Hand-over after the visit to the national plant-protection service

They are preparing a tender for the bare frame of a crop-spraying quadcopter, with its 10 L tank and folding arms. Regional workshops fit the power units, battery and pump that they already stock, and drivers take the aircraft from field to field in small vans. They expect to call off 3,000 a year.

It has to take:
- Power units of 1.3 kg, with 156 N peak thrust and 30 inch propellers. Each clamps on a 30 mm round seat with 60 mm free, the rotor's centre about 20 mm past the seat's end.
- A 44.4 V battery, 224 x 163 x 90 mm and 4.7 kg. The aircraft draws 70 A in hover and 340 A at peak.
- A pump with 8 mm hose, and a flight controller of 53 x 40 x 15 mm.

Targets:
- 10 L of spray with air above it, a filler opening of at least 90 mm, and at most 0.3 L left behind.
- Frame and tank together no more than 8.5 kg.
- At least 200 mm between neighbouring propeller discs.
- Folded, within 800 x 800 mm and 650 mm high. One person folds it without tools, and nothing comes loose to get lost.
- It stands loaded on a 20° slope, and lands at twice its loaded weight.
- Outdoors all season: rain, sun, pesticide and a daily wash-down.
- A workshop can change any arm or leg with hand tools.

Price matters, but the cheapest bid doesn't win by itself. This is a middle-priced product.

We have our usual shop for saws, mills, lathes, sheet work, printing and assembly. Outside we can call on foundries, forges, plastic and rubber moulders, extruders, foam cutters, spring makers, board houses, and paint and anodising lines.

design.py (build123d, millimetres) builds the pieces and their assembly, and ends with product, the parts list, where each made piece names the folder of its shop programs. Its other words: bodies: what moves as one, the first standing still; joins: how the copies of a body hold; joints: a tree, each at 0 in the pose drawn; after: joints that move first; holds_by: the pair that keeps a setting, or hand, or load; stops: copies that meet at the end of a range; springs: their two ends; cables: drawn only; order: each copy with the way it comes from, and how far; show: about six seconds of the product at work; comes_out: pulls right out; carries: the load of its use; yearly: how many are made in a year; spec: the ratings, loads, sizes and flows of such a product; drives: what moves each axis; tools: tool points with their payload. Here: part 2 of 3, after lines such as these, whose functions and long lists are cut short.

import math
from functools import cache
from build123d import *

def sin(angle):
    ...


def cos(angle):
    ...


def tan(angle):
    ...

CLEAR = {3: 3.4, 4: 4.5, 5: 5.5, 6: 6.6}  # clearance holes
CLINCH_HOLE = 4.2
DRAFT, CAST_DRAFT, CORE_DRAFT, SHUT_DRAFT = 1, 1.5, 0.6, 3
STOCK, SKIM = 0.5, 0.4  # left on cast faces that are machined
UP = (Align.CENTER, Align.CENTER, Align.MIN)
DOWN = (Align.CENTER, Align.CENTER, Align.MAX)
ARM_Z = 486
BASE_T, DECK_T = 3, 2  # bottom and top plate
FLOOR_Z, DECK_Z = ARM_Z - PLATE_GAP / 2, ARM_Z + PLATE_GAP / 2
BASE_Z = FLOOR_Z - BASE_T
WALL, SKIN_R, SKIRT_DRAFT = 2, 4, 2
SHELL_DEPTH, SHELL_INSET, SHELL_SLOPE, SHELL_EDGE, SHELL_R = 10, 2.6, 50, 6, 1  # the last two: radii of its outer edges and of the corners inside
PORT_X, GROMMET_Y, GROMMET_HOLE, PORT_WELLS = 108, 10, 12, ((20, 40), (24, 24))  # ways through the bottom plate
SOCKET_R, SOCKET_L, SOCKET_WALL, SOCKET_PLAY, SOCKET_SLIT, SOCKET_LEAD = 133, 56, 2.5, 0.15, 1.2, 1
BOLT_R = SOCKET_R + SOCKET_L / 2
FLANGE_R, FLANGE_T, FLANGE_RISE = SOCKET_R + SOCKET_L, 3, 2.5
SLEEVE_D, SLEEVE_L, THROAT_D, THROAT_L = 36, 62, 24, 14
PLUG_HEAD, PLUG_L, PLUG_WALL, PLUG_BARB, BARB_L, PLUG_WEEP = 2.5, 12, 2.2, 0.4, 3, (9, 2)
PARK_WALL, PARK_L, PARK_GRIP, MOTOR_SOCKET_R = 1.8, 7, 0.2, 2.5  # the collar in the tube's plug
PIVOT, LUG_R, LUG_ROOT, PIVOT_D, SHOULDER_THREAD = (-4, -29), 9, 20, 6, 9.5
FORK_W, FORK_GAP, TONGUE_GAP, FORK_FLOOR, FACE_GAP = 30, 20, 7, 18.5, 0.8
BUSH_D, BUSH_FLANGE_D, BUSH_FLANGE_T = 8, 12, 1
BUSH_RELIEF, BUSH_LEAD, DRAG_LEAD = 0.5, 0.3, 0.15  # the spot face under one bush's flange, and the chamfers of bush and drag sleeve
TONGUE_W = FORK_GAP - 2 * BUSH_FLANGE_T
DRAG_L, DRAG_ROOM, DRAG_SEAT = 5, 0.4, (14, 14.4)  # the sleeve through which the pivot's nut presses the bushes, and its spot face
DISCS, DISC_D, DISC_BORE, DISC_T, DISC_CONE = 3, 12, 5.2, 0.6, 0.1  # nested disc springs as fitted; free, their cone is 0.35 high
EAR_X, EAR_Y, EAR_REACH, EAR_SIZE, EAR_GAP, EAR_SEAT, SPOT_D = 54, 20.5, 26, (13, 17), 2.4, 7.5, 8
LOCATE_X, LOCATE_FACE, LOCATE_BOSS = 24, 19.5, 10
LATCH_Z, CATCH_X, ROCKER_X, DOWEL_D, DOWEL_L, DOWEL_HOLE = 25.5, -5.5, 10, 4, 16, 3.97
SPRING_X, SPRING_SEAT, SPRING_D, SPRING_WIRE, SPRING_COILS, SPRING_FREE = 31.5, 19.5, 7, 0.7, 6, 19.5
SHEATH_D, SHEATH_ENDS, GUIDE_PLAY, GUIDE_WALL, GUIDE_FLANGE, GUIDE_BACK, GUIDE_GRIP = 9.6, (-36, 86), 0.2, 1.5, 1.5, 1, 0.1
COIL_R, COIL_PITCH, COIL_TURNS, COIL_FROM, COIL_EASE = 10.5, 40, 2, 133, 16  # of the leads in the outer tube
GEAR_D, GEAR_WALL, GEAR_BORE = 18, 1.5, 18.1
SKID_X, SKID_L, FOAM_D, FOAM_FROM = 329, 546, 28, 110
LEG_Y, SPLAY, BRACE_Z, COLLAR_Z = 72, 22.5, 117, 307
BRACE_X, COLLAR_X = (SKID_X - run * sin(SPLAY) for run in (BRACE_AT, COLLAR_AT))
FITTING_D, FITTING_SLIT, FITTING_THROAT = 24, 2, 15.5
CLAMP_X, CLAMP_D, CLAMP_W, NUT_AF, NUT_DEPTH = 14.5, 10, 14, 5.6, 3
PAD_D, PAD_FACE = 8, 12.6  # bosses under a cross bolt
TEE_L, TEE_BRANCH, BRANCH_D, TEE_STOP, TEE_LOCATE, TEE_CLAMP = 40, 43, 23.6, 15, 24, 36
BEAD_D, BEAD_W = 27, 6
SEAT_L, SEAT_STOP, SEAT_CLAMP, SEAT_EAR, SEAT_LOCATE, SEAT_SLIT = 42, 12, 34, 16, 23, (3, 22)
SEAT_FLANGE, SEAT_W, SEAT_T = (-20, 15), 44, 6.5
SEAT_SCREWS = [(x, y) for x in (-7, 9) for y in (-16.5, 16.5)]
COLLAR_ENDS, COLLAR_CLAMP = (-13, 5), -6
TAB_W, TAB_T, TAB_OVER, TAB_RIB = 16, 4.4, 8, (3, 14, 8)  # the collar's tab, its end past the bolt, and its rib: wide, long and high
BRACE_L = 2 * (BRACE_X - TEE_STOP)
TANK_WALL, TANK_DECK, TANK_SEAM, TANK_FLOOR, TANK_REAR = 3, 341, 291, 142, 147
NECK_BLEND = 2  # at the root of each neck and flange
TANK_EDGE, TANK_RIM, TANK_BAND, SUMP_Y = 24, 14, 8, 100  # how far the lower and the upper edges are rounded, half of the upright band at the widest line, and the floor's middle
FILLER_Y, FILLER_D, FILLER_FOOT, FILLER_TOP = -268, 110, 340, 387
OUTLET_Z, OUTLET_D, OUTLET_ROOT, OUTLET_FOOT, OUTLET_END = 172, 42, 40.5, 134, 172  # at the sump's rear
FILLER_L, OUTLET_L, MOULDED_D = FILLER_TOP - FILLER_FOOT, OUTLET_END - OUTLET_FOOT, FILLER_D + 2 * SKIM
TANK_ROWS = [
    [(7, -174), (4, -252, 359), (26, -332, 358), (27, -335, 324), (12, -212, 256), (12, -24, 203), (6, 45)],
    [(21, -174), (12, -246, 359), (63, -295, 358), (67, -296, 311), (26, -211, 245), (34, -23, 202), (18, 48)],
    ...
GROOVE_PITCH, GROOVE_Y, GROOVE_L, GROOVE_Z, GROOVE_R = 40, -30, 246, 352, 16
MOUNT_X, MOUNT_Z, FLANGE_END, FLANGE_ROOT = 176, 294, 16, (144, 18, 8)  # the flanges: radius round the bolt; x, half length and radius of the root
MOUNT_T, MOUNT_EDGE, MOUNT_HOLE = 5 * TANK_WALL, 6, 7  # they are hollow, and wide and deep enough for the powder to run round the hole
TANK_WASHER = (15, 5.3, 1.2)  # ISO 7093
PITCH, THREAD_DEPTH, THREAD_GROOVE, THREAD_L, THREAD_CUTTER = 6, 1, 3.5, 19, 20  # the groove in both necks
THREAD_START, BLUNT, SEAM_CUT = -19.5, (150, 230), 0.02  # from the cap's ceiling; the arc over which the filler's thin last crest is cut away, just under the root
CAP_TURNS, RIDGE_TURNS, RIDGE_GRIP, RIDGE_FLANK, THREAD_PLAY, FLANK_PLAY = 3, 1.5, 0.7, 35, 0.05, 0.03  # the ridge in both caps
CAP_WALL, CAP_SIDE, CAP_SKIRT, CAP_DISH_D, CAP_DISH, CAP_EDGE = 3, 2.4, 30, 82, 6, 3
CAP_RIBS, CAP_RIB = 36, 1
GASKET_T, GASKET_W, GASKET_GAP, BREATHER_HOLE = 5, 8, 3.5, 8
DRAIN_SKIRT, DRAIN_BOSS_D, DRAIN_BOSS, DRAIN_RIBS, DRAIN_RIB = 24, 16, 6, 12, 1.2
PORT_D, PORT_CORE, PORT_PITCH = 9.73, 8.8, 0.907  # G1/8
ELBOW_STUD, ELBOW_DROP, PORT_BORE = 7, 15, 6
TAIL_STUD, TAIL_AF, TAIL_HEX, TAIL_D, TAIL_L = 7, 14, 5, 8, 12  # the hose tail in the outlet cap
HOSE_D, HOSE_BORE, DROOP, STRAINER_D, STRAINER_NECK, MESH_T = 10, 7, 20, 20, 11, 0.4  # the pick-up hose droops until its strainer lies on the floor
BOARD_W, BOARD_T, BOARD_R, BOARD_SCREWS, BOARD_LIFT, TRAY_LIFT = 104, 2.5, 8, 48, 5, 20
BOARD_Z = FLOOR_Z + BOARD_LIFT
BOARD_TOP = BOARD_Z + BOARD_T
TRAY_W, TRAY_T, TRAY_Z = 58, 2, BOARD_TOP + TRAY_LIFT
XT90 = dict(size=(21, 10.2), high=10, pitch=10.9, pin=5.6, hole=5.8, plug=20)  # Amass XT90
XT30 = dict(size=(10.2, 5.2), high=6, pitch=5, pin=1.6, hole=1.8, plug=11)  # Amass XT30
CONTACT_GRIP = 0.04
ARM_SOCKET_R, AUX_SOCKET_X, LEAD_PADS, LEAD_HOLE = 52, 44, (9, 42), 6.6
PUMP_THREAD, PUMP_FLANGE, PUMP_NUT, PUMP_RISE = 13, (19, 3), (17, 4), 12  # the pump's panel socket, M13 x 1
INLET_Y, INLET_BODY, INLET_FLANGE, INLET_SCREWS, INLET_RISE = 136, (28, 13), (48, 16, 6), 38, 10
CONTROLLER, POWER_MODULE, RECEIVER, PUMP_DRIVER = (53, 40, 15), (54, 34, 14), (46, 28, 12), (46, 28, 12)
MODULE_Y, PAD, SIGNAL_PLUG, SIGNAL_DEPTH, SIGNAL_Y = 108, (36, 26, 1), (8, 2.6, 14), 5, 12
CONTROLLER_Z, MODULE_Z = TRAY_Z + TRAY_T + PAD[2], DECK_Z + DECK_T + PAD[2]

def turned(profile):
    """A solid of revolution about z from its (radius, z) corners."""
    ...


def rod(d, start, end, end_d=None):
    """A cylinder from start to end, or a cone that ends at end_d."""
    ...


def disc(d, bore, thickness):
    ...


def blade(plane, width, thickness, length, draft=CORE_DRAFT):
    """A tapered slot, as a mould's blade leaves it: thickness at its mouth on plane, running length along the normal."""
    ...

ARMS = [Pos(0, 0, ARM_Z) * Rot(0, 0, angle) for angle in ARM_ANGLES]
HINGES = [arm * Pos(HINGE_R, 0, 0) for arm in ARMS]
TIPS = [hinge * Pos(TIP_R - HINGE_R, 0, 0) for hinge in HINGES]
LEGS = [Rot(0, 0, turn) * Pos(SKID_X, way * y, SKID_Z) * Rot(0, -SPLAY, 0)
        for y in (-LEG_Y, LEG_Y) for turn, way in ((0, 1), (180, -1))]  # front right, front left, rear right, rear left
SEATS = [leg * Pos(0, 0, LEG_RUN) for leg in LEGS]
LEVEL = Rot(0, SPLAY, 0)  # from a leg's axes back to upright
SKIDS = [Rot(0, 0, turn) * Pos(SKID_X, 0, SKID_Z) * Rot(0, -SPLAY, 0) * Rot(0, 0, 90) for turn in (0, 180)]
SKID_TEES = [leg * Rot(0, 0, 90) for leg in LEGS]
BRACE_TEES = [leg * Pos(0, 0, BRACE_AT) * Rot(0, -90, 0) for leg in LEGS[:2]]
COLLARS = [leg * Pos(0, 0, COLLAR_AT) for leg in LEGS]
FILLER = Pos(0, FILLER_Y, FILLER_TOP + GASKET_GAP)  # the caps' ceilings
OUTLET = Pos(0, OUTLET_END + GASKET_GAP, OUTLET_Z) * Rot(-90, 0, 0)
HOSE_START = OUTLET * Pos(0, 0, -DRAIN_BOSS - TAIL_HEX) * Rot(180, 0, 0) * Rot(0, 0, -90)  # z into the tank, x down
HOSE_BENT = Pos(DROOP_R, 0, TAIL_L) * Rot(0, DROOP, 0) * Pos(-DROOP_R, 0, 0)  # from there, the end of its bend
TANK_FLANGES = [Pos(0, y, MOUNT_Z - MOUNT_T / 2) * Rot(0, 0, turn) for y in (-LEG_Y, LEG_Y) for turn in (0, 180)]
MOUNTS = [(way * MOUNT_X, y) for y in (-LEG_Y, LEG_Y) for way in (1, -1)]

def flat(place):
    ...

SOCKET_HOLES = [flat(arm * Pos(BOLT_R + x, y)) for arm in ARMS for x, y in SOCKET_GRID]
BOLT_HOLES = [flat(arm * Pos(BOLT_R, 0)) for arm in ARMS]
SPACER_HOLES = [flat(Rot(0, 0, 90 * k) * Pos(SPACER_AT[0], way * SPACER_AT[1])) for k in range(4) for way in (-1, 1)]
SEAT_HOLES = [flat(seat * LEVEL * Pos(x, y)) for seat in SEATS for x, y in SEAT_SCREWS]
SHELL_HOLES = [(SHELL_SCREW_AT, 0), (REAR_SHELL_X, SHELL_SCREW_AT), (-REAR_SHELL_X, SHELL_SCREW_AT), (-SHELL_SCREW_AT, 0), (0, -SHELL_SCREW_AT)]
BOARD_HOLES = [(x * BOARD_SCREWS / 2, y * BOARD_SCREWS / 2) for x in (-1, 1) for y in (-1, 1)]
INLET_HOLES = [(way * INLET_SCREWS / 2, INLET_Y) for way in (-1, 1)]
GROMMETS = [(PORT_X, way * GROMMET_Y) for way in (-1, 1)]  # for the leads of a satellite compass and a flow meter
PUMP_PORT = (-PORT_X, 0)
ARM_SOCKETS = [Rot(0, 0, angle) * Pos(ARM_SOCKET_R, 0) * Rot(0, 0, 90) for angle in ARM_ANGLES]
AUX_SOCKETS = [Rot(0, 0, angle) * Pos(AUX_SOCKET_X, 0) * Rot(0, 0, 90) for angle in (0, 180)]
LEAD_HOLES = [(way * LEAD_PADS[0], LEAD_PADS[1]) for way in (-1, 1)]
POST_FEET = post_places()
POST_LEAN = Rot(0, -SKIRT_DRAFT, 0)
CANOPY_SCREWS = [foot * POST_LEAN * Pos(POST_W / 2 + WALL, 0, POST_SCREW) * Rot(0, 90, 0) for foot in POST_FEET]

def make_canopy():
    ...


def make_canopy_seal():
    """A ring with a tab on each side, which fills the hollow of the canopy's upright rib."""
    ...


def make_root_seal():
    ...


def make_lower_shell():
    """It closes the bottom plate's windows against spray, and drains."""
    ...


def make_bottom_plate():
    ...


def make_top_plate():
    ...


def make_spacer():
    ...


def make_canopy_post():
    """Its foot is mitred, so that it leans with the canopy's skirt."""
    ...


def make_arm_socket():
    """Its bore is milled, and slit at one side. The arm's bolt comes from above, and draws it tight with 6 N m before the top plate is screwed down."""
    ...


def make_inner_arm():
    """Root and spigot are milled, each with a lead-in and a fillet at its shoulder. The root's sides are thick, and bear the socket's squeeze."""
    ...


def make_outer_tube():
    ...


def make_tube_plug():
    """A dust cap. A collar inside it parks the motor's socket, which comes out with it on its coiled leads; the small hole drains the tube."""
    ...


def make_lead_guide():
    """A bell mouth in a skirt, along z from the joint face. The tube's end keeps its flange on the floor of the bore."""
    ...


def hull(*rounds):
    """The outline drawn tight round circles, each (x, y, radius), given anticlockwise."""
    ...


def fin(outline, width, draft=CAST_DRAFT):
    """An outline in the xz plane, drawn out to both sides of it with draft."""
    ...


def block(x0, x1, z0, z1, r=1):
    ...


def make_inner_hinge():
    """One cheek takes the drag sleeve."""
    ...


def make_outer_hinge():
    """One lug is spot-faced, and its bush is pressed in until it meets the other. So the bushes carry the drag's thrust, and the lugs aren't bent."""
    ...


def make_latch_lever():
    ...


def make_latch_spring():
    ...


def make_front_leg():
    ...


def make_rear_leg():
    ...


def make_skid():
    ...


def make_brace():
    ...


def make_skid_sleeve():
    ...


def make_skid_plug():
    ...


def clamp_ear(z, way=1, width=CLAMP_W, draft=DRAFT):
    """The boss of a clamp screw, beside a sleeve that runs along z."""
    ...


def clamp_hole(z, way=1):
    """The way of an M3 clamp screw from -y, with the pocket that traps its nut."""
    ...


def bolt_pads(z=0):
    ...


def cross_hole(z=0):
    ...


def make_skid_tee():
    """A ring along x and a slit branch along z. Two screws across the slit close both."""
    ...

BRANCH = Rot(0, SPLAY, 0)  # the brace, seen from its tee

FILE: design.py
def brace_tubes(side, ring_d, branch_d):
    """A round along the leg and one along the brace, their ends drafted toward side along y."""
    with BuildPart() as part:
        add(rod(ring_d, (-TEE_L, 0, 0), (TEE_L, 0, 0)))
        for way in (1, -1):
            split(bisect_by=Plane((way * TEE_L / 2, 0, 0), z_dir=(way, side * tan(SHUT_DRAFT), 0)), keep=Keep.BOTTOM)
        add(BRANCH * rod(branch_d, (0, 0, 0), (0, 0, 2 * TEE_BRANCH)))
        split(bisect_by=Plane((BRANCH * Pos(0, 0, TEE_BRANCH)).position, z_dir=(sin(SPLAY), side * tan(SHUT_DRAFT), cos(SPLAY))), keep=Keep.BOTTOM)
    return part.part


def brace_grooves(side):
    return brace_tubes(side, GEAR_BORE, (GEAR_D + GEAR_BORE) / 2)


def brace_shell(side):
    """The half of a brace tee that lies toward side along y. The leg runs along x, and two cross bolts draw the halves onto the tubes."""
    bead = turned([(0, -BEAD_W), (BRANCH_D / 2 - 1, -BEAD_W), (BEAD_D / 2, -BEAD_W / 3), (BEAD_D / 2, BEAD_W / 3), (BRANCH_D / 2 - 1, BEAD_W), (0, BEAD_W)])
    with BuildPart() as part:
        add([brace_tubes(side, FITTING_D, BRANCH_D), BRANCH * Pos(0, 0, TEE_CLAMP) * bead, bolt_pads(), BRANCH * bolt_pads(TEE_LOCATE)])
        add([brace_grooves(side), cross_hole(), BRANCH * cross_hole(TEE_LOCATE)], mode=Mode.SUBTRACT)
        split(bisect_by=Plane((0, side * FITTING_SLIT / 2, 0), z_dir=(0, side, 0)))
    return part.part


def make_brace_tee():
    return brace_shell(-1)


def make_brace_tee_cap():
    return brace_shell(1)


def seat_core():
    """The cored bore, throat and slit of a leg seat."""
    mouth = (GEAR_BORE - STOCK) / 2
    floor, throat, rise = mouth - (SEAT_L - SEAT_STOP) * tan(CAST_DRAFT), FITTING_THROAT / 2 - 0.5, SEAT_STOP + 2 * SEAT_T
    with BuildPart() as part:
        add(turned([(0, -SEAT_L), (mouth, -SEAT_L), (floor, -SEAT_STOP - STOCK), (throat, -SEAT_STOP - STOCK),
                    (throat - rise * tan(CAST_DRAFT), 2 * SEAT_T), (0, 2 * SEAT_T)]))
        add(blade(Plane((FITTING_D / 2, 0, -SEAT_L)), FITTING_D, *SEAT_SLIT, CAST_DRAFT))
    return part.part


@cache
def seat_casting():
    """Along the leg, from the point where its axis meets the bottom plate."""
    with BuildPart() as part:
        add(rod(FITTING_D + 1, (0, 0, -SEAT_L), (0, 0, SEAT_T)))
        split(bisect_by=Plane(LEVEL).offset(-1), keep=Keep.BOTTOM)
        with Locations(LEVEL):
            add(fin(block(*SEAT_FLANGE, -SEAT_T, 2 * STOCK), SEAT_W, DRAFT))
        add([clamp_ear(-SEAT_CLAMP, 1, SEAT_EAR, CAST_DRAFT), bolt_pads(-SEAT_LOCATE)])
        add(seat_core(), mode=Mode.SUBTRACT)
    return part.part


def make_leg_seat():
    with BuildPart() as part:
        add(seat_casting())
        split(bisect_by=Plane(LEVEL), keep=Keep.BOTTOM)
        add(turned([(0, -SEAT_STOP), (GEAR_BORE / 2, -SEAT_STOP), (GEAR_BORE / 2, 0.6 - SEAT_L),
                    (GEAR_BORE / 2 + 0.6, -SEAT_L), (0, -SEAT_L)]), mode=Mode.SUBTRACT)
        for d, side in ((CLEAR[4], -1), (4, 1)):
            add(rod(d, (CLAMP_X, 0, -SEAT_CLAMP), (CLAMP_X, side * SEAT_EAR / 2, -SEAT_CLAMP)), mode=Mode.SUBTRACT)
        add(cross_hole(-SEAT_LOCATE), mode=Mode.SUBTRACT)
        with Locations(LEVEL):
            add([rod(4, (x, y, 0), (x, y, -SEAT_T)) for x, y in SEAT_SCREWS], mode=Mode.SUBTRACT)
    return part.part


TAB_FOOT, TAB_HOLE = MOUNT_Z - COLLAR_Z, MOUNT_X - COLLAR_X


def collar_slit():
    low, high = COLLAR_ENDS
    return blade(Plane((FITTING_D / 2, 0, high)).rotated((180, 0, 0)), FITTING_D, FITTING_SLIT, high - low)


@cache
def collar_moulding():
    """A slit ring along z, with a short level tab. The tank's flange is bolted under it."""
    root, top, (wide, long, high) = -GEAR_D / 2, TAB_FOOT + TAB_T, TAB_RIB
    with BuildPart() as part:
        add(rod(FITTING_D, (0, 0, COLLAR_ENDS[0]), (0, 0, COLLAR_ENDS[1])))
        with Locations(LEVEL):
            add(fin(block(TAB_HOLE - TAB_OVER, 0, TAB_FOOT, top, 1.5), TAB_W, CORE_DRAFT))
            add(fin(hull((root - long, top - 2, 1), (root + 2, top - 2, 1), (root - 3, top + high - 1, 1)), wide, DRAFT))
        add([clamp_ear(COLLAR_CLAMP), bolt_pads()])
        add([rod(GEAR_BORE, (0, 0, 2 * COLLAR_ENDS[0]), (0, 0, 2 * COLLAR_ENDS[1])), clamp_hole(COLLAR_CLAMP), cross_hole()], mode=Mode.SUBTRACT)
        add(collar_slit(), mode=Mode.SUBTRACT)
    return part.part


def make_tank_collar():
    with BuildPart() as part:
        add(collar_moulding())
        with Locations(LEVEL):
            add(rod(CLEAR[5], (TAB_HOLE, 0, TAB_FOOT), (TAB_HOLE, 0, TAB_FOOT + TAB_T)), mode=Mode.SUBTRACT)
    return part.part


# ---------------------------------------------------------------- tank

def tank_net():
    """The rows of both halves, with more points beside the edges that stay crisp. Deck and floor run out level, and the band at the widest line stands upright."""
    net = []
    for deck, *between, floor in TANK_ROWS:
        deck, inner, outer, widest, belly, knee, floor = Vector(*deck, TANK_DECK), *map(Vector, between), Vector(*floor, TANK_FLOOR)
        over, under = (widest + (0, 0, way * TANK_BAND) for way in (1, -1))
        top, side = (toward(outer, other, TANK_RIM, 0.6) for other in (inner, widest))
        net.append([toward(deck, Vector(0, 0, TANK_DECK)), deck, inner, top, outer, side, toward(over, outer), over, under, toward(under, belly),
                    belly, toward(knee, belly), toward(knee, floor), floor, toward(floor, Vector(0, SUMP_Y, TANK_FLOOR))])
    return net + [[Vector(-p.X, p.Y, p.Z) for p in row] for row in net[::-1]]


def toward(corner, other, reach=TANK_EDGE, most=0.3):
    return corner + (other - corner) * min(reach / (other - corner).length, most)


def faired(net, depth):
    """The solid inside a smooth skin over a closed net of points, or depth under it: a patch for each point, and two flat ends."""
    steps = (0, 1 / 3, 2 / 3, 1)
    blends = [(((1 - t) ** 2 / 2, 0.5 + t - t * t, t * t / 2), (t - 1, 1 - 2 * t, t)) for t in steps]  # a quadratic spline, and its slope
    poles = ((1, 0, 0, 0), (-5 / 6, 3, -3 / 2, 1 / 3), (1 / 3, -3 / 2, 3, -5 / 6), (0, 0, 0, 1))  # of the cubic through four points

    def mix(points, around, down):
        return Vector(*(sum(a * b * p[k] for a, row in zip(around, points) for b, p in zip(down, row)) for k in range(3)))

    patches, count = [], len(net[0]) - 2
    for i in range(len(net)):
        for j in range(count):
            near = [[tuple(p) for p in net[i - k][j:j + 3]] for k in (2, 1, 0)]
            skin = [[tuple(mix(near, a, b) + mix(near, da, b).cross(mix(near, a, db)).normalized() * depth) for b, db in blends] for a, da in blends]
            patches.append(Face.make_bezier_surface([[mix(skin, a, b) for b in poles] for a in poles]))
    ends = [Face(Wire([patch.edges()[side] for patch in patches[j::count]])) for j, side in ((0, 1), (count - 1, 3))]
    return Solid(Shell(patches + ends))


def helical(section, low, turns):
    """A right-handed thread round z from the height low, in lengths of half a turn. The section's corners are (radius, z)."""
    with BuildPart() as half:
        with BuildSketch(Plane.XZ):
            Polygon(*section, align=None)
        sweep(path=Edge.make_helix(PITCH, PITCH / 2, section[0][0]), is_frenet=True)
    return [Pos(0, 0, low + k * PITCH / 2) * Rot(0, 0, 90 + 180 * k) * half.part for k in range(round(2 * turns))]


def groove_edge(d):
    """Half the width of a neck's groove at its mouth. It widens as a disc cutter leaves it."""
    r, cutter = d / 2, THREAD_CUTTER / 2
    path = r - THREAD_DEPTH + cutter
    return THREAD_GROOVE / 2 + PITCH * math.acos((r * r + path * path - cutter * cutter) / (2 * r * path)) / (2 * math.pi)


def plain_neck(d, length, depth=0, over=0):
    """A neck under its cap's ceiling, or its bore at depth, running over past the mouth."""
    return rod(d - 2 * depth, (0, 0, -GASKET_GAP - length), (0, 0, over - GASKET_GAP))


def threaded_neck(d, run_out=0):
    """The grooved end of a neck. The groove runs on for run_out turns below its start."""
    root, floor, mouth = d / 2 - THREAD_DEPTH, THREAD_GROOVE / 2, groove_edge(d)
    with BuildPart() as part:
        add(plain_neck(d, THREAD_L))
        section = [(root, -floor), (d / 2 + THREAD_DEPTH, floor - 2 * mouth), (d / 2 + THREAD_DEPTH, 2 * mouth - floor), (root, floor)]
        for turn in helical(section, THREAD_START - run_out * PITCH, CAP_TURNS + run_out):
            add(turn, mode=Mode.SUBTRACT)
    return part.part


def filler_neck():
    # The mould has no side slides for this thread, so the neck is sized and threaded when its mouth is trimmed
    path = (FILLER_D + THREAD_CUTTER) / 2 - THREAD_DEPTH - SEAM_CUT
    with BuildPart() as part:
        add(threaded_neck(FILLER_D))
        with Locations((0, path, THREAD_START)):
            Cylinder(THREAD_CUTTER / 2, THREAD_GROOVE - 2 * SEAM_CUT, mode=Mode.SUBTRACT)
        with BuildSketch(Plane.XY.offset(-GASKET_GAP)):
            with BuildLine(mode=Mode.PRIVATE) as arc:
                CenterArc((0, 0), path, BLUNT[0], BLUNT[1] - BLUNT[0])
            SlotArc(arc.edge(), THREAD_CUTTER)
        extrude(amount=THREAD_GROOVE / 2, both=True, mode=Mode.SUBTRACT)
    return part.part


@cache
def tank_body(depth=0):
    """The solid inside the tank's skin, or depth under it. The battery lies on the grooved deck between the ridges, and its strap goes round the waist."""
    with BuildPart() as part:
        add(faired(tank_net(), depth))
        with BuildSketch(Plane.YZ):
            with Locations((GROOVE_Y, GROOVE_Z)):
                SlotCenterToCenter(GROOVE_L - 2 * GROOVE_R, 2 * (GROOVE_R + depth))
            split(bisect_by=Plane.XZ.offset(-GROOVE_Z))
        trough = revolve(axis=Axis((0, 0, GROOVE_Z), (0, 1, 0)), mode=Mode.PRIVATE)
        with GridLocations(GROOVE_PITCH, 0, 3, 1):
            add(trough, mode=Mode.SUBTRACT)
    return part.part


def tank_flange(depth):
    """The solid inside a flange's skin, or depth under it. The wall lines the bolt's hole, and stands as a sleeve between tab and washer; the lock nut is only snug."""
    x, half, r = FLANGE_ROOT
    with BuildPart() as part:
        extrude(hull((MOUNT_X, 0, FLANGE_END - depth), (x, half, r - depth), (x, -half, r - depth)), amount=MOUNT_T / 2 - depth, both=True)
        fillet(part.edges().filter_by(lambda e: abs(e.center().Z) > 1), MOUNT_EDGE - depth)
        with Locations((MOUNT_X, 0)):
            Hole(MOUNT_HOLE / 2 + depth)
    return part.part


def necked(depth, over):
    """The body with both necks and its four flanges blended in. The necks run over past their mouths."""
    with BuildPart() as part:
        add(tank_body(depth))
        necks = [place * plain_neck(d, length, depth, over) for place, d, length in ((FILLER, MOULDED_D, FILLER_L), (OUTLET * Rot(0, 0, 90), OUTLET_ROOT, OUTLET_L))]
        for feature in necks + on(TANK_FLANGES, tank_flange(depth)):
            add(feature)
            fillet(part.edges(Select.NEW), NECK_BLEND + depth)
    return part.part


def tank_skin(filler):
    """The body with its necks' ends."""
    with BuildPart() as part:
        add(necked(0, -THREAD_L))
        add([FILLER * filler, OUTLET * threaded_neck(OUTLET_D, 1)])
    return part.part


def make_tank():
    """Only the two necks open its wall."""
    with BuildPart() as part:
        add(tank_skin(filler_neck()))
        add(necked(TANK_WALL, 1), mode=Mode.SUBTRACT)
    return part.part


def cap_radius(neck):
    return neck / 2 + SKIM + CAP_SIDE


def screw_cap(floor, neck, skirt, ribs, rib):
    """A ribbed skirt round a floor. Its thread is a low ridge, which is stripped off the core. The ceiling is z = 0; floor runs from it inward, and back on top."""
    bore, outer, crest = neck / 2 + THREAD_PLAY, cap_radius(neck), neck / 2 - RIDGE_GRIP
    tip, root = (groove_edge(neck) - FLANK_PLAY + (r - neck / 2) * tan(RIDGE_FLANK) for r in (crest, neck / 2 + 0.6))
    with BuildPart() as part:
        add(turned([*floor, (outer, CAP_WALL), (outer + (CAP_WALL + skirt) * tan(DRAFT), -skirt), (bore + SKIM + skirt * tan(DRAFT), -skirt),
                    (bore + SKIM + THREAD_L * tan(DRAFT), -THREAD_L - 1), (bore + THREAD_L * tan(DRAFT), -THREAD_L), (bore, 0)]))
        fillet(part.edges().filter_by(GeomType.CIRCLE).filter_by(lambda e: abs(e.radius - outer) < 0.01), CAP_EDGE)
        grip = rod(2 * rib + 1, (0, 0, -skirt), (0, 0, -1), 2 * rib + 1 - 2 * (skirt - 1) * tan(DRAFT))
        with PolarLocations(outer + 0.2, ribs):
            add(grip)
        for turn in helical([(crest, tip), (crest + 0.1, tip - 0.7), (neck / 2 + 0.6, -root), (neck / 2 + 0.6, root)], THREAD_START, RIDGE_TURNS + 0.5)[1:]:
            add(turn)
    return part.part


def make_filler_cap():
    dish, slope = CAP_DISH_D / 2, CAP_DISH / 2
    profile = [(dish + 2, 0), (dish + 2 - slope, -CAP_DISH), (BREATHER_HOLE / 2, -CAP_DISH), (BREATHER_HOLE / 2, CAP_WALL - CAP_DISH),
               (dish - slope, CAP_WALL - CAP_DISH), (dish, CAP_WALL)]
    return screw_cap(profile, FILLER_D, CAP_SKIRT, CAP_RIBS, CAP_RIB)


@cache
def outlet_cap_moulding():
    """A boss through its floor takes the elbow outside and the hose tail inside."""
    boss, port, taper, top = DRAIN_BOSS_D / 2, PORT_CORE / 2 - STOCK, DRAIN_BOSS * tan(CORE_DRAFT), CAP_WALL + DRAIN_BOSS
    profile = [(boss, 0), (boss - taper, -DRAIN_BOSS), (port + taper, -DRAIN_BOSS), (port, 0), (port + 2 * taper, top), (boss - taper, top), (boss, CAP_WALL)]
    return screw_cap(profile, OUTLET_D, DRAIN_SKIRT, DRAIN_RIBS, DRAIN_RIB)


def make_outlet_cap():
    with BuildPart() as part:
        add(outlet_cap_moulding())
        Hole(PORT_D / 2)
    return part.part


def gasket(neck):
    """A flat ring of sponge that snaps in behind its cap's thread. The neck squeezes it by 30%."""
    return disc(neck, neck - 2 * GASKET_W, GASKET_T)


def make_filler_gasket():
    return gasket(FILLER_D)


def make_outlet_gasket():
    return gasket(OUTLET_D)


# ---------------------------------------------------------------- electrics

def make_distribution_board():
    with BuildPart() as part:
        with BuildSketch():
            RectangleRounded(BOARD_W, BOARD_W, BOARD_R)
            for d, holes in ((3.2, BOARD_HOLES), (LEAD_HOLE, LEAD_HOLES)):
                with Locations(*holes):
                    Circle(d / 2, mode=Mode.SUBTRACT)
            for kind, places in ((XT90, ARM_SOCKETS), (XT30, AUX_SOCKETS)):
                with Locations(*places), GridLocations(kind["pitch"], 0, 2, 1):
                    Circle(kind["hole"] / 2, mode=Mode.SUBTRACT)
        extrude(amount=BOARD_T)
    return part.part


def make_controller_tray():
    with BuildPart() as part:
        with BuildSketch():
            RectangleRounded(TRAY_W, TRAY_W, 5)
            with Locations(*BOARD_HOLES):
                Circle(CLEAR[3] / 2, mode=Mode.SUBTRACT)
        extrude(amount=TRAY_T)
    return part.part


# ---------------------------------------------------------------- bought parts

def with_socket(solid, top, key):
    with BuildPart() as part:
        add(solid)
        with BuildSketch(Plane.XY.offset(top)):
            RegularPolygon(key / 2, 6, major_radius=False)
        extrude(amount=-top * 0.55, mode=Mode.SUBTRACT)
    return part.part


def shank(d, length):
    return [(0, -length), (0.39 * d, -length), (d / 2, 0.12 * d - length), (d / 2, 0)]


def cap_screw(d, length):
    """ISO 4762"""
    head, key = {3: (5.5, 2.5), 4: (7, 3), 5: (8.5, 4), 6: (10, 5)}[d]
    return with_socket(turned([*shank(d, length), (head / 2, 0), (head / 2, 0.9 * d), (head / 2 - 0.1 * d, d), (0, d)]), d, key)


def button_screw(d, length):
    """ISO 7380"""
    head, high, key = 1.9 * d, 0.55 * d, {3: 2, 4: 2.5, 5: 3}[d]
    crown = [(head / 2, 0), (head / 2, 0.15 * high), (0.45 * head, 0.4 * high), (0.21 * head, high), (0, high)]
    return with_socket(turned(shank(d, length) + crown), high, key)


def pivot_screw():
    """ISO 7379 shoulder screw, 6 f9 x 30 with M5"""
    r = PIVOT_D / 2 - 0.02
    return with_socket(turned([*shank(5, FORK_W + SHOULDER_THREAD)[:3], (2.5, -FORK_W), (r - 0.3, -FORK_W), (r, 0.3 - FORK_W),
                               (r, 0), (5, 0), (5, 4.5), (0, 4.5)]), 4.5, 3)


def lock_nut(d):
    """ISO 10511"""
    flats, body, high = {3: (5.5, 2.4, 4), 5: (8, 4.7, 6.2)}[d]
    with BuildPart() as part:
        with BuildSketch():
            RegularPolygon(flats / 2, 6, major_radius=False, rotation=30)
        extrude(amount=body)
        with Locations((0, 0, body)):
            Cone(0.47 * flats, 0.4 * flats, high - body, align=UP)
        Hole(d / 2)
    return part.part


def clinch_nut():
    return turned([(1.5, -0.9), (CLINCH_HOLE / 2, -0.9), (CLINCH_HOLE / 2, 0), (3.15, 0), (3.15, 1.5), (1.5, 1.5)])


def dowel():
    r, length = DOWEL_D / 2, DOWEL_L
    return turned([(0, 0), (r - 0.3, 0), (r, 0.6), (r, length - 0.6), (r - 0.3, length), (0, length)])


def flanged_bush(length, fit, lead):
    """Its body runs down from the flange at z = 0, and stands fit over its hole."""
    bore, seat = PIVOT_D / 2 + 0.01, (BUSH_D + fit) / 2
    return turned([(bore, -length), (seat - lead, -length), (seat, 0.5 - length), (seat, 0),
                   (BUSH_FLANGE_D / 2, 0), (BUSH_FLANGE_D / 2, BUSH_FLANGE_T), (bore, BUSH_FLANGE_T)])


def disc_spring():
    return turned([(DISC_BORE / 2, DISC_CONE), (DISC_D / 2, 0), (DISC_D / 2, DISC_T), (DISC_BORE / 2, DISC_CONE + DISC_T)])


def breather():
    """Its barb snaps through the cap's floor."""
    r = BREATHER_HOLE / 2
    return turned([(1, -CAP_WALL - 3), (r - 0.8, -CAP_WALL - 3), (r + 0.7, -CAP_WALL), (r + 0.1, -CAP_WALL), (r + 0.1, 0), (8, 0), (8, 2), (6, 4), (1, 4)])


def hose_barb():
    """An 8 mm tail up from z = 0."""
    r = HOSE_BORE / 2 + 0.1
    return turned([(0, 0), (r, 0), (r, TAIL_L - BARB_L), (TAIL_D / 2, TAIL_L - BARB_L), (r, TAIL_L), (0, TAIL_L)])


def hose_tail():
    """Its hexagon and G1/8 stud run down from z = 0."""
    with BuildPart() as part:
        with BuildSketch():
            RegularPolygon(TAIL_AF / 2, 6, major_radius=False)
        extrude(amount=-TAIL_HEX)
        add([hose_barb(), rod(PORT_D, (0, 0, -TAIL_HEX), (0, 0, -TAIL_HEX - TAIL_STUD))])
        Hole(PORT_BORE / 2)
    return part.part


def pickup_hose():
    """Along z, and bent toward x between its two tails."""
    with BuildPart() as part:
        with BuildLine() as path:
            first = Line((0, 0, 0), (0, 0, TAIL_L))
            bend = TangentArc(first @ 1, HOSE_BENT.position, tangent=first % 1)
            Line(bend @ 1, bend @ 1 + (bend % 1) * TAIL_L)
        with BuildSketch():
            Circle(HOSE_D / 2)
            Circle(HOSE_BORE / 2, mode=Mode.SUBTRACT)
        sweep(path=path.wire())
    return part.part


def strainer():
    """A cross-drilled ball under its mesh, with its tail up from z = 0. Its weight keeps it on the floor at whatever angle the cap comes tight."""
    with BuildPart() as part:
        add([hose_barb(), rod(HOSE_D, (0, 0, 0), (0, 0, -STRAINER_NECK))])
        with Locations((0, 0, -STRAINER_NECK)):
            Sphere(STRAINER_D / 2)
            Cylinder(PORT_BORE / 2, 2 * STRAINER_D, rotation=(90, 0, 0), mode=Mode.SUBTRACT)
        Hole(PORT_BORE / 2)
    return part.part


def elbow():
    """Push-in elbow for 8 mm hose, its G1/8 stud up from z = 0."""
    with BuildPart() as part:
        with BuildSketch():
            RegularPolygon(7, 6, major_radius=False)
        extrude(amount=-5)
        add([rod(PORT_D, (0, 0, 0), (0, 0, ELBOW_STUD)), rod(12, (0, 0, -5), (0, 0, -ELBOW_DROP)), rod(14, (0, -7, -ELBOW_DROP), (0, 20, -ELBOW_DROP))])
        add([rod(PORT_BORE, (0, 0, ELBOW_STUD), (0, 0, -ELBOW_DROP)), rod(8, (0, -4, -ELBOW_DROP), (0, 20, -ELBOW_DROP))], mode=Mode.SUBTRACT)
    return part.part


def grommet():
    r = GROMMET_HOLE / 2
    return turned([(0, -1.5), (r + 2, -1.5), (r + 2, 0), (r, 0), (r, BASE_T), (r + 1, BASE_T), (r - 1, BASE_T + 2), (r - 2, BASE_T + 2), (r - 2, 0), (0, 0)])


def pump_socket():
    """Its flange lies under z = 0, and the pump's plug goes in from below."""
    r, (flange, thick) = PUMP_THREAD / 2, PUMP_FLANGE
    return turned([(0, 0), (r - 2, 0), (r - 2, -SHELL_DEPTH), (r, -SHELL_DEPTH), (r, -thick), (flange / 2, -thick), (flange / 2, 0), (r, 0),
                   (r, PUMP_RISE - 0.6), (r - 0.6, PUMP_RISE), (0, PUMP_RISE)])


def pump_socket_nut():
    with BuildPart() as part:
        with BuildSketch():
            RegularPolygon(PUMP_NUT[0] / 2, 6, major_radius=False)
            Circle(PUMP_THREAD / 2, mode=Mode.SUBTRACT)
        extrude(amount=PUMP_NUT[1])
    return part.part


def keyed(width, depth):
    """The outline of an XT plug: two corners are cut, so that it goes in one way only."""
    with BuildSketch() as sketch:
        Rectangle(width, depth)
        chamfer(sketch.vertices().group_by(Axis.X)[0], depth / 4)
    return sketch.sketch


def board_socket(kind):
    with BuildPart() as part:
        extrude(keyed(*kind["size"]), amount=kind["high"])
        extrude(keyed(*(size - 2 for size in kind["size"])), amount=2 * kind["high"] - 1)
        with GridLocations(kind["pitch"], 0, 2, 1):
            Cylinder(kind["pin"] / 2, BOARD_T + 1, align=DOWN)
    return part.part


def lead_plug(kind):
    with BuildPart() as part:
        extrude(keyed(*kind["size"]), amount=kind["plug"])
        extrude(keyed(*(size - 2 - CONTACT_GRIP for size in kind["size"])), amount=kind["high"] - 0.5, mode=Mode.SUBTRACT)
    return part.part


def motor_socket():
    """Its mouth is z = 0, with two power and two signal contacts."""
    (width, depth), pitch = XT90["size"], XT90["pitch"]
    with BuildPart() as part:
        with BuildSketch():
            RectangleRounded(width, depth, MOTOR_SOCKET_R)
        extrude(amount=-XT90["plug"])
        for d, places in ((4.5, [(way * pitch / 2, 0) for way in (1, -1)]), (1, [(0, way * depth / 4) for way in (1, -1)])):
            with Locations(*places):
                Cylinder(d / 2, XT90["high"], align=DOWN, mode=Mode.SUBTRACT)
    return part.part


def battery_inlet():
    """Its tapped flange stands on z = 0, and the battery's plug goes in from below."""
    drop = BASE_T + SHELL_DEPTH
    with BuildPart() as part:
        with BuildSketch():
            RectangleRounded(*INLET_FLANGE[:2], 3)
            with GridLocations(INLET_SCREWS, 0, 2, 1):
                Circle(3 / 2, mode=Mode.SUBTRACT)
        extrude(amount=INLET_FLANGE[2])
        with BuildSketch(Plane.XY.offset(-drop)):
            RectangleRounded(*INLET_BODY, 2)
        extrude(amount=drop + INLET_RISE)
        extrude(Pos(0, 0, -drop) * keyed(*(size - 3 for size in INLET_BODY)), amount=drop, mode=Mode.SUBTRACT)
        with GridLocations(2 * LEAD_PADS[0], 0, 2, 1):
            Cylinder(2.5, drop - 2, align=DOWN)
    return part.part


SIGNAL_PORTS = [Rot(0, 0, turn) * Pos(CONTROLLER[turn % 180 > 0] / 2 - SIGNAL_DEPTH, side * SIGNAL_Y, CONTROLLER[2] / 2) * Rot(0, 90, 0) * Rot(0, 0, 90)
                for turn, side in ((0, 1), (180, -1), (180, 1), (0, -1), (90, 0), (270, 0), (180, 0), (270, 1), (90, -1))]
PLUGGED = 7  # four arms, power module, receiver and pump driver; the last two ports wait for a satellite compass and a flow meter


def module(size, ports=()):
    with BuildPart() as part:
        Box(*size, align=UP)
        fillet(part.edges().filter_by(Axis.Z), 3)
        chamfer(part.edges().group_by(Axis.Z)[-1], 1)
        for port in ports:
            with Locations(port):
                Box(SIGNAL_PLUG[0] - CONTACT_GRIP, SIGNAL_PLUG[1] - CONTACT_GRIP, SIGNAL_PLUG[2], align=UP, mode=Mode.SUBTRACT)
    return part.part


def slab(size):
    with BuildPart() as part:
        Box(*size, align=UP)
    return part.part


# ---------------------------------------------------------------- assembly

FLIP, FROM_FRONT, FROM_BACK, OUTWARD = Rot(180, 0, 0), Rot(90, 0, 0), Rot(-90, 0, 0), Rot(0, 90, 0)  # z turned to -z, -y, +y, +x


def above(holes, z):
    return [Pos(x, y, z) for x, y in holes]


def below(holes, z):
    return [Pos(x, y, z) * FLIP for x, y in holes]


def both_sides(x, y, z):
    return [Pos(x, -y, z) * FROM_FRONT, Pos(x, y, z) * FROM_BACK]


CLAMPS = [*(t * Pos(way * CLAMP_X, 0, TEE_CLAMP) for t in SKID_TEES for way in (1, -1)),
          *(collar * Pos(CLAMP_X, 0, COLLAR_CLAMP) for collar in COLLARS)]
CROSS_BOLTS = [*SKID_TEES, *BRACE_TEES, *(tee * BRANCH * Pos(0, 0, TEE_LOCATE) for tee in BRACE_TEES),
               *COLLARS, *(seat * Pos(0, 0, -SEAT_LOCATE) for seat in SEATS)]
HALVES = [(way, hinge) for way in (-1, 1) for hinge in HINGES]
DRAGS = [hinge * both_sides(PIVOT[0], FORK_GAP / 2 + DRAG_L, PIVOT[1])[0] for hinge in HINGES]
SKID_ENDS = [skid * Rot(0, way * 90, 0) for skid in SKIDS for way in (1, -1)]

CONTROLLER_PLACE = Pos(0, 0, CONTROLLER_Z)
MODULES = [Pos(0, MODULE_Y), Pos(0, -MODULE_Y), Pos(-MODULE_Y, 0) * Rot(0, 0, 90)]  # power module, receiver, pump driver

AT = {
    "Clinch nut": above(SHELL_HOLES, FLOOR_Z) + below(BOARD_HOLES, BASE_Z),
    "Arm socket": [arm * Pos(BOLT_R, 0, 0) for arm in ARMS],
    "Thread-locked socket screw": below(SOCKET_HOLES, BASE_Z) + above(SOCKET_HOLES, DECK_Z + DECK_T),
    "Spacer": above(SPACER_HOLES, FLOOR_Z),
    "Spacer screw": below(SPACER_HOLES + [flat(foot) for foot in POST_FEET], BASE_Z) + above(SPACER_HOLES, DECK_Z + DECK_T),
    "Canopy post": [foot * POST_LEAN for foot in POST_FEET],
    "Nylon-patch canopy screw": CANOPY_SCREWS,
    "Shell screw": below(SHELL_HOLES, BASE_Z - WALL),
    "Grommet": above(GROMMETS, BASE_Z),
    "Arm bolt": above(BOLT_HOLES, DECK_Z + DECK_T),
    "Root seal": [arm * Pos(FLANGE_R + FLANGE_T, 0, FLOOR_Z - ARM_Z) * Plane.YZ.location for arm in ARMS],
    "Outer tube": [hinge * Pos(THROAT_L, 0, 0) for hinge in HINGES],
    "Lead guide": [half * Rot(0, way * 90, 0) for way, half in HALVES],
    "Tube plug": [tip * Pos(-PLUG_HEAD, 0, 0) * Plane.YZ.location for tip in TIPS],
    "Motor socket": [tip * Pos(-PLUG_HEAD, 0, 0) * Plane.YZ.location for tip in TIPS],
    "Hinge clamp screw": [half * Pos(way * EAR_X, side * EAR_Y, EAR_SEAT) for way, half in HALVES for side in (-1, 1)],
    "Hinge locating screw": [half * side for way, half in HALVES for side in both_sides(way * LOCATE_X, LOCATE_FACE, 0)],
    "Pivot bush": [hinge * side for hinge in HINGES for side in both_sides(PIVOT[0], TONGUE_W / 2, PIVOT[1])],
    "Pivot screw": [hinge * both_sides(PIVOT[0], FORK_W / 2, PIVOT[1])[1] for hinge in HINGES],
    "Drag sleeve": DRAGS,
    "Drag spring": [drag * Pos(0, 0, BUSH_FLANGE_T + k * DISC_T) for drag in DRAGS for k in range(DISCS)],
    "Pivot nut": [drag * Pos(0, 0, BUSH_FLANGE_T + DISCS * DISC_T + DISC_CONE) for drag in DRAGS],
    "Catch pin": [hinge * Pos(CATCH_X, DOWEL_L / 2, LATCH_Z) * FROM_FRONT for hinge in HINGES],
    "Latch pin": [hinge * Pos(ROCKER_X, DOWEL_L / 2, LATCH_Z) * FROM_FRONT for hinge in HINGES],
    "Latch spring": [hinge * Pos(SPRING_X, 0, SPRING_SEAT) for hinge in HINGES],
    "Front leg": [leg * Pos(0, 0, TEE_STOP) for leg in LEGS[:2]],
    "Rear leg": [leg * Pos(0, 0, TEE_STOP) for leg in LEGS[2:]],
    "Leg seat": SEATS,
    "Thread-locked seat screw": above(SEAT_HOLES, FLOOR_Z),
    "Seat clamp screw": [seat * Pos(CLAMP_X, -SEAT_EAR / 2, -SEAT_CLAMP) * FROM_FRONT for seat in SEATS],
    "Tank collar": COLLARS,
    "Skid": [skid * OUTWARD * Pos(0, 0, -SKID_L / 2) for skid in SKIDS],
    "Skid sleeve": [end * Pos(0, 0, FOAM_FROM) for end in SKID_ENDS],
    "Skid plug": [end * Pos(0, 0, SKID_L / 2) for end in SKID_ENDS],
    "Gear clamp screw": [clamp * Pos(0, -CLAMP_W / 2, 0) * FROM_FRONT for clamp in CLAMPS],
    "Gear clamp nut": [clamp * Pos(0, CLAMP_W / 2 - NUT_DEPTH, 0) * FROM_BACK for clamp in CLAMPS],
    "Cross bolt": [place * both_sides(0, PAD_FACE, 0)[0] for place in CROSS_BOLTS],
    "Cross bolt nut": [place * both_sides(0, PAD_FACE, 0)[1] for place in CROSS_BOLTS],
    "Tank screw": above(MOUNTS, MOUNT_Z + TAB_T),
    "Tank washer": below(MOUNTS, MOUNT_Z - MOUNT_T),
    "Tank nut": below(MOUNTS, MOUNT_Z - MOUNT_T - TANK_WASHER[2]),
    "Inlet screw": below(INLET_HOLES, BASE_Z),
    "Board spacer": above(BOARD_HOLES, FLOOR_Z),
    "Tray spacer": above(BOARD_HOLES, BOARD_TOP),
    "Tray screw": above(BOARD_HOLES, TRAY_Z + TRAY_T),
    "Arm lead socket": [Pos(0, 0, BOARD_TOP) * place for place in ARM_SOCKETS],
    "Arm lead plug": [Pos(0, 0, BOARD_TOP + XT90["high"]) * place for place in ARM_SOCKETS],
    "Auxiliary socket": [Pos(0, 0, BOARD_TOP) * place for place in AUX_SOCKETS],
    "Power module plug": [Pos(0, 0, BOARD_TOP + XT30["high"]) * AUX_SOCKETS[0]],
    "Pump driver plug": [Pos(0, 0, BOARD_TOP + XT30["high"]) * AUX_SOCKETS[1]],
    "Signal plug": [CONTROLLER_PLACE * port for port in SIGNAL_PORTS[:PLUGGED]],
    "Adhesive pad": [Pos(0, 0, TRAY_Z + TRAY_T), *(Pos(0, 0, DECK_Z + DECK_T) * place for place in MODULES)],
}


def copies(name, piece):
    return [place * piece for place in AT[name]]


def on(places, piece):
    return [place * piece for place in places]


if __name__ == "__main__":
    assembly = Compound(children=[
        Pos(0, 0, BASE_Z) * make_bottom_plate(),  # Bottom plate-1
        Pos(0, 0, DECK_Z) * make_top_plate(),  # Top plate-1
        Location() * make_canopy(),  # Canopy-1
        Pos(0, 0, BASE_Z) * make_canopy_seal(),  # Canopy seal-1
        Pos(0, 0, BASE_Z) * make_lower_shell(),  # Lower shell-1
        *copies("Clinch nut", clinch_nut()),  # Clinch nut
        *copies("Arm socket", make_arm_socket()),  # Arm socket
        *copies("Thread-locked socket screw", cap_screw(4, 10)),  # Thread-locked socket screw
        *copies("Spacer", make_spacer()),  # Spacer
        *copies("Spacer screw", button_screw(3, 8)),  # Spacer screw
        *copies("Canopy post", make_canopy_post()),  # Canopy post
        *copies("Nylon-patch canopy screw", button_screw(4, 12)),  # Nylon-patch canopy screw
        *copies("Shell screw", button_screw(3, 8)),  # Shell screw
        *copies("Grommet", grommet()),  # Grommet
        *on(ARMS, make_inner_arm()),  # Inner arm
        *copies("Arm bolt", cap_screw(6, 55)),  # Arm bolt
        *copies("Root seal", make_root_seal()),  # Root seal
        *on(HINGES, make_inner_hinge()),  # Inner hinge
        *on(HINGES, make_outer_hinge()),  # Outer hinge
        *copies("Lead guide", make_lead_guide()),  # Lead guide
        *copies("Outer tube", make_outer_tube()),  # Outer tube
        *copies("Tube plug", make_tube_plug()),  # Tube plug
        *copies("Motor socket", motor_socket()),  # Motor socket
        *copies("Hinge clamp screw", cap_screw(4, 16)),  # Hinge clamp screw
        *copies("Hinge locating screw", button_screw(4, 8)),  # Hinge locating screw
        *copies("Pivot bush", flanged_bush(TONGUE_W / 2, 0.02, BUSH_LEAD)),  # Pivot bush
        *copies("Drag sleeve", flanged_bush(DRAG_L, -0.04, DRAG_LEAD)),  # Drag sleeve
        *copies("Drag spring", disc_spring()),  # Drag spring
        *copies("Pivot screw", pivot_screw()),  # Pivot screw
        *copies("Pivot nut", lock_nut(5)),  # Pivot nut
        *on(HINGES, make_latch_lever()),  # Latch lever
        *copies("Latch spring", make_latch_spring()),  # Latch spring
        *copies("Latch pin", dowel()),  # Latch pin
        *copies("Catch pin", dowel()),  # Catch pin
        *copies("Leg seat", make_leg_seat()),  # Leg seat
        *copies("Thread-locked seat screw", cap_screw(4, 10)),  # Thread-locked seat screw
        *copies("Seat clamp screw", cap_screw(4, 16)),  # Seat clamp screw
        *copies("Front leg", make_front_leg()),  # Front leg
        *copies("Rear leg", make_rear_leg()),  # Rear leg
        *copies("Tank collar", make_tank_collar()),  # Tank collar
        Pos(-BRACE_L / 2, -LEG_Y, BRACE_Z) * OUTWARD * make_brace(),  # Brace-1
        *on(BRACE_TEES, make_brace_tee()),  # Brace tee
        *on(BRACE_TEES, make_brace_tee_cap()),  # Brace tee cap
        *on(SKID_TEES, make_skid_tee()),  # Skid tee
        *copies("Skid", make_skid()),  # Skid
        *copies("Skid sleeve", make_skid_sleeve()),  # Skid sleeve
        *copies("Skid plug", make_skid_plug()),  # Skid plug
        *copies("Gear clamp screw", cap_screw(3, 16)),  # Gear clamp screw
        *copies("Gear clamp nut", lock_nut(3)),  # Gear clamp nut
        *copies("Cross bolt", button_screw(3, 30)),  # Cross bolt
        *copies("Cross bolt nut", lock_nut(3)),  # Cross bolt nut
        Location() * make_tank(),  # Tank-1
        *copies("Tank nut", lock_nut(5)),  # Tank nut
        *copies("Tank washer", disc(*TANK_WASHER)),  # Tank washer
        *copies("Tank screw", button_screw(5, 30)),  # Tank screw
        FILLER * make_filler_cap(),  # Filler cap-1
        FILLER * Pos(0, 0, -GASKET_T) * make_filler_gasket(),  # Filler gasket-1
        FILLER * Pos(0, 0, CAP_WALL - CAP_DISH) * breather(),  # Breather-1
        OUTLET * make_outlet_cap(),  # Outlet cap-1
        OUTLET * Pos(0, 0, -GASKET_T) * make_outlet_gasket(),  # Outlet gasket-1
        HOSE_START * hose_tail(),  # Hose tail-1
        HOSE_START * pickup_hose(),  # Pick-up hose-1
        HOSE_START * HOSE_BENT * Pos(0, 0, TAIL_L) * FLIP * strainer(),  # Strainer-1
        OUTLET * Pos(0, 0, CAP_WALL + DRAIN_BOSS) * Rot(0, 180, 0) * elbow(),  # Outlet elbow-1
        Pos(0, INLET_Y, FLOOR_Z) * battery_inlet(),  # Battery inlet-1
        *copies("Inlet screw", button_screw(3, 8)),  # Inlet screw
        *copies("Board spacer", disc(6, 3.2, BOARD_LIFT)),  # Board spacer
        Pos(0, 0, BOARD_Z) * make_distribution_board(),  # Distribution board-1
        *copies("Arm lead socket", board_socket(XT90)),  # Arm lead socket
        *copies("Arm lead plug", lead_plug(XT90)),  # Arm lead plug
        *copies("Auxiliary socket", board_socket(XT30)),  # Auxiliary socket
        *copies("Power module plug", lead_plug(XT30)),  # Power module plug
        *copies("Pump driver plug", lead_plug(XT30)),  # Pump driver plug
        *copies("Tray spacer", disc(6, 3.2, TRAY_LIFT)),  # Tray spacer
        Pos(0, 0, TRAY_Z) * make_controller_tray(),  # Controller tray-1
        *copies("Tray screw", cap_screw(3, 35)),  # Tray screw
        *copies("Adhesive pad", slab(PAD)),  # Adhesive pad
        CONTROLLER_PLACE * module(CONTROLLER, SIGNAL_PORTS),  # Flight controller-1
        *copies("Signal plug", slab(SIGNAL_PLUG)),  # Signal plug
        Pos(0, 0, MODULE_Z) * MODULES[0] * module(POWER_MODULE),  # Power module-1
        Pos(0, 0, MODULE_Z) * MODULES[1] * module(RECEIVER),  # Receiver-1
        Pos(0, 0, MODULE_Z) * MODULES[2] * module(PUMP_DRIVER),  # Pump driver-1
        Pos(*PUMP_PORT, BASE_Z) * pump_socket(),  # Pump socket-1
        Pos(*PUMP_PORT, FLOOR_Z) * pump_socket_nut(),  # Pump socket nut-1
    ])


# ---------------------------------------------------------------- product

FOUR = range(1, 5)
X, Y, Z = Vector(1, 0, 0), Vector(0, 1, 0), Vector(0, 0, 1)


def point(place, *local):
    return [round(v, 3) for v in (place * Pos(*local)).position]


def direction(place, local):
    return [round(v, 5) for v in ((place * Pos(local)).position - place.position).normalized()]


def named(name, *numbers):
    return [f"{name}-{n}" for n in numbers or range(1, len(AT[name]) + 1)]


def put(names, way=Z, travel=40, place=Location()):
    return {"put": [names] if isinstance(names, str) else names, "from": direction(place, way), "travel": travel}


def driven(name, numbers=(), travel=25):
    """Steps for copies that go in along their own z; those that come the same way share a step."""
    ways = {}
    for copy in named(name, *numbers):
        ways.setdefault(tuple(direction(AT[name][int(copy.rpartition("-")[2]) - 1], Z)), []).append(copy)
    return [put(group, Vector(way), travel) for way, group in ways.items()]


def screwed(name, place, travel):
    return {**put(name, Z, travel, place), "lead": PITCH, "at": point(place, 0, 0, 0)}


def pair(k, first=0):
    return first + 2 * k - 1, first + 2 * k


def arm_group(k):
    hinge = HINGES[k - 1]
    cap = [{"put": [f"Tube plug-{k}"]}, put(f"Motor socket-{k}", -X, 15, hinge)]
    half = [{"put": [f"Inner hinge-{k}"]}, *driven("Lead guide", [k], 65), *driven("Catch pin", [k])]
    inner = [{"put": [f"Inner arm-{k}"]}, put(f"Root seal-{k}", X, 200, hinge), put(f"@inner half {k}", X, 60, hinge),
             *driven("Hinge locating screw", pair(k)), *driven("Hinge clamp screw", pair(k))]
    outer = [{"put": [f"Outer hinge-{k}"]}, *driven("Pivot bush", pair(k)), *driven("Lead guide", [k + 4], 65),
             put(f"Outer tube-{k}", X, 60, hinge), *driven("Hinge locating screw", pair(k, 8)), *driven("Hinge clamp screw", pair(k, 8)), put(f"@dust cap {k}", X, 25, hinge)]
    discs = range(DISCS * (k - 1) + 1, DISCS * k + 1)
    pivot = [*driven("Drag sleeve", [k]), *driven("Pivot screw", [k], 45), *(step for n in discs for step in driven("Drag spring", [n], 12)), *driven("Pivot nut", [k])]
    latch = [*driven("Latch spring", [k]), put(f"Latch lever-{k}", Z, 40, hinge), *driven("Latch pin", [k])]
    return [{"group": f"{name} {k}", "steps": steps} for name, steps in (
        ("dust cap", cap), ("inner half", half), ("outer arm", outer), ("arm", [*inner, put(f"@outer arm {k}", X, 40, hinge), *pivot, *latch]))]


def bolted(k):
    return [*driven("Cross bolt", [k], 35), *driven("Cross bolt nut", [k])]


def clamped(numbers):
    return [*driven("Gear clamp nut", numbers, 10), *driven("Gear clamp screw", numbers)]


def leg_group(k):
    """Each fitting is bolted and clamped as soon as it is on; a pin through its cross hole sets its height and turn."""
    leg = (named("Front leg") + named("Rear leg"))[k - 1]
    return {"group": f"leg {k}", "steps": [{"put": [leg]}, *driven("Tank collar", [k], 190), *bolted(8 + k), *clamped([8 + k]),
                                           *driven("Leg seat", [k], 40), *bolted(12 + k), *driven("Seat clamp screw", [k])]}


def skid_group(k):
    skid, (front, rear) = SKIDS[k - 1], (k, k + 2)
    ahead = 1 if k == 2 else -1
    return {"group": f"skid {k}", "steps": [
        {"put": [f"Skid-{k}"]}, put(f"Skid tee-{front}", X * ahead, 240, skid), put(f"Skid tee-{rear}", X * -ahead, 240, skid),
        *driven("Cross bolt", [front, rear], 35), *driven("Cross bolt nut", [front, rear]),
        *driven("Skid sleeve", pair(k), 180), *driven("Skid plug", pair(k))]}


BOARD_STEPS = [{"put": ["Distribution board-1"]}, *driven("Arm lead socket"), *driven("Auxiliary socket")]
CONTROLLER_STEPS = [{"put": ["Flight controller-1"]}, *driven("Signal plug")]
BODY_STEPS = [
    {"put": ["Bottom plate-1"]}, *driven("Clinch nut"), put(named("Grommet"), -Z, 10), put("Pump socket-1", -Z, 20), put("Pump socket nut-1", Z, 15), put("Canopy seal-1"),
    *driven("Arm socket"), *driven("Thread-locked socket screw", range(1, 17)),
    *driven("Spacer"), put(named("Canopy post")), *driven("Spacer screw", range(1, 13)),
    put("Battery inlet-1"), *driven("Inlet screw"),
    *driven("Board spacer"), put("@board"), *driven("Tray spacer"), put("Controller tray-1"), *driven("Tray screw", travel=45),
    *driven("Adhesive pad", [1]), put("@controller"),
    *(put(f"@arm {k}", X, 80, ARMS[k - 1]) for k in FOUR), *driven("Arm lead plug"), *driven("Power module plug"), *driven("Pump driver plug"),
    put("Top plate-1"), *driven("Arm bolt", travel=75), *driven("Thread-locked socket screw", range(17, 33)), *driven("Spacer screw", range(13, 21)),
    *driven("Adhesive pad", [2, 3, 4]), put(["Power module-1", "Receiver-1", "Pump driver-1"]),
    put("Lower shell-1", -Z), *driven("Shell screw")]
FRONT_STEPS = [
    {"put": ["Brace-1"]},
    put("Brace tee-1", -Y), put("Brace tee cap-1", Y), *bolted(7), put("@leg 1", Z, 140, LEGS[0]), *bolted(5),
    put("Brace tee-2", Y), put("Brace tee cap-2", -Y), *bolted(8), put("@leg 2", Z, 140, LEGS[1]), *bolted(6)]
TANK_STEPS = [{"put": ["Tank-1"]}, {"put": ["@outlet"], "path": [[0, DRAIN_SKIRT, 0], [0, 0, 11], [0, 110, 0]], "lead": PITCH, "at": point(OUTLET, 0, 0, 0)}]
OUTLET_STEPS = [{"put": ["Outlet cap-1"]}, put("Outlet gasket-1", -Y), put("Hose tail-1", -Y), put("Pick-up hose-1", -Y),
                put("Strainer-1", Z, 20, HOSE_START * HOSE_BENT), put("Outlet elbow-1", Y)]
FILLER_STEPS = [{"put": ["Filler cap-1"]}, put("Filler gasket-1", -Z), put("Breather-1")]
ORDER = [
    *(group for k in FOUR for group in arm_group(k)), *(leg_group(k) for k in FOUR), skid_group(1), skid_group(2),
    *({"group": name, "steps": steps} for name, steps in (("board", BOARD_STEPS), ("controller", CONTROLLER_STEPS), ("body", BODY_STEPS), ("front legs", FRONT_STEPS),
                                                          ("outlet", OUTLET_STEPS), ("filler", FILLER_STEPS), ("tank", TANK_STEPS))),
    {"put": ["@body"]}, put("@front legs", -Z), *driven("Thread-locked seat screw", range(1, 9), 70),
    *(step for k in (3, 4) for step in (put(f"@leg {k}", -Z), *driven("Thread-locked seat screw", range(4 * k - 3, 4 * k + 1), 70))),
    *(step for k in (1, 2) for step in (put(f"@skid {k}", -Z, 40, LEGS[k - 1]), *clamped([*pair(k), *pair(k + 2)]))),
    {"put": ["@tank"], "path": [[0, 0, -1], [0, 480, 0]]}, *driven("Tank screw", travel=35), *driven("Tank washer"), *driven("Tank nut"), screwed("@filler", FILLER, 35),
    put("Canopy-1", Z, 120), *driven("Nylon-patch canopy screw")]


def waypoint(body, place, at, way=(1, 0, 0)):
    return [body, point(place, *at), direction(place, Vector(way))]


def coil(k, start):
    """Loose turns in the outer tube from the angle start, eased in and out over a quarter turn. They open as the fold draws the sheath out."""
    steep, last = 2 * math.pi * COIL_R / COIL_PITCH, 360 * COIL_TURNS
    steps = [(COIL_FROM - COIL_EASE, start - 90, 0.4 * steep), *((COIL_FROM + COIL_PITCH * step / 360, start + step, steep) for step in range(0, last + 1, 90)),
             (COIL_FROM + COIL_PITCH * COIL_TURNS + COIL_EASE, start + last + 90, 0.4 * steep)]
    return [waypoint(f"arm {k}", HINGES[k - 1], (x, COIL_R * cos(angle), COIL_R * sin(angle)), (1, -slope * sin(angle), slope * cos(angle))) for x, angle, slope in steps]


def arm_cables(k):
    """Two power wires from the board and a signal lead from the controller, to the socket in the arm's end. They cross the fold in a stiff sheath, which is
    sealed round them and into the inner guide. It slides 66 mm in the outer guide, and pushes itself back as the arm is raised."""
    arm, hinge, outer, side = ARMS[k - 1], HINGES[k - 1], f"arm {k}", 1 if k % 2 == 0 else -1
    plug_top, socket = BOARD_TOP + XT90["high"] + XT90["plug"] - ARM_Z, -PLUG_HEAD - XT90["plug"]
    inner_end, outer_end = SHEATH_ENDS

    def lead(d, finish, start, by_bolt, off_axis, angle, at_socket):
        in_sheath = off_axis * cos(angle), off_axis * sin(angle)
        inside = [*(waypoint("frame", arm, (r, by_bolt, 0)) for r in (SOCKET_R, FLANGE_R)), waypoint("frame", hinge, (inner_end, *in_sheath))]
        outside = [waypoint(outer, hinge, (outer_end, *in_sheath)), *coil(k, angle + 150), waypoint(outer, TIPS[k - 1], (socket, *at_socket))]
        return [{"d": d, "finish": finish, "through": through} for through in (start + inside, outside)]

    cables = [{"d": SHEATH_D, "finish": "black plastic", "through": [*(waypoint("frame", hinge, (x, 0, 0)) for x in (inner_end, -THROAT_L)),
                                                                     *(waypoint(outer, hinge, (x, 0, 0)) for x in (THROAT_L, outer_end))]}]
    for way, finish in ((1, "red silicone"), (-1, "black silicone")):
        y = way * XT90["pitch"] / 2
        start = [waypoint("frame", arm, (ARM_SOCKET_R, y, plug_top), Z), waypoint("frame", arm, (ARM_SOCKET_R + 16, y, plug_top + 16)),
                 waypoint("frame", arm, (ARM_SOCKET_R + 38, 1.2 * y, 14), (1, 0, -1))]
        cables += lead(4.4, finish, start, way * 9, 2.2, 150 - way * 90, (y, 0))
    start = [waypoint("frame", AT["Signal plug"][k - 1], (0, 0, SIGNAL_PLUG[2]), Z), waypoint("frame", arm, (72, side * 30, 14))]
    return cables + lead(2, "white plastic", start, side * 15, 3.3, 150, (0, 3))


HOME = Location()


def module_cable(plug, place, size):
    """From the controller up through the top plate's opening to a module on that plate."""
    way = place.position.normalized()
    return {"d": 2.5, "finish": "grey plastic", "through": [waypoint("frame", AT["Signal plug"][plug], (0, 0, SIGNAL_PLUG[2]), Z),
                                                            waypoint("frame", HOME, tuple(way * (MODULE_Y - size[1] / 2) + Z * (MODULE_Z + size[2] / 2)), way)]}
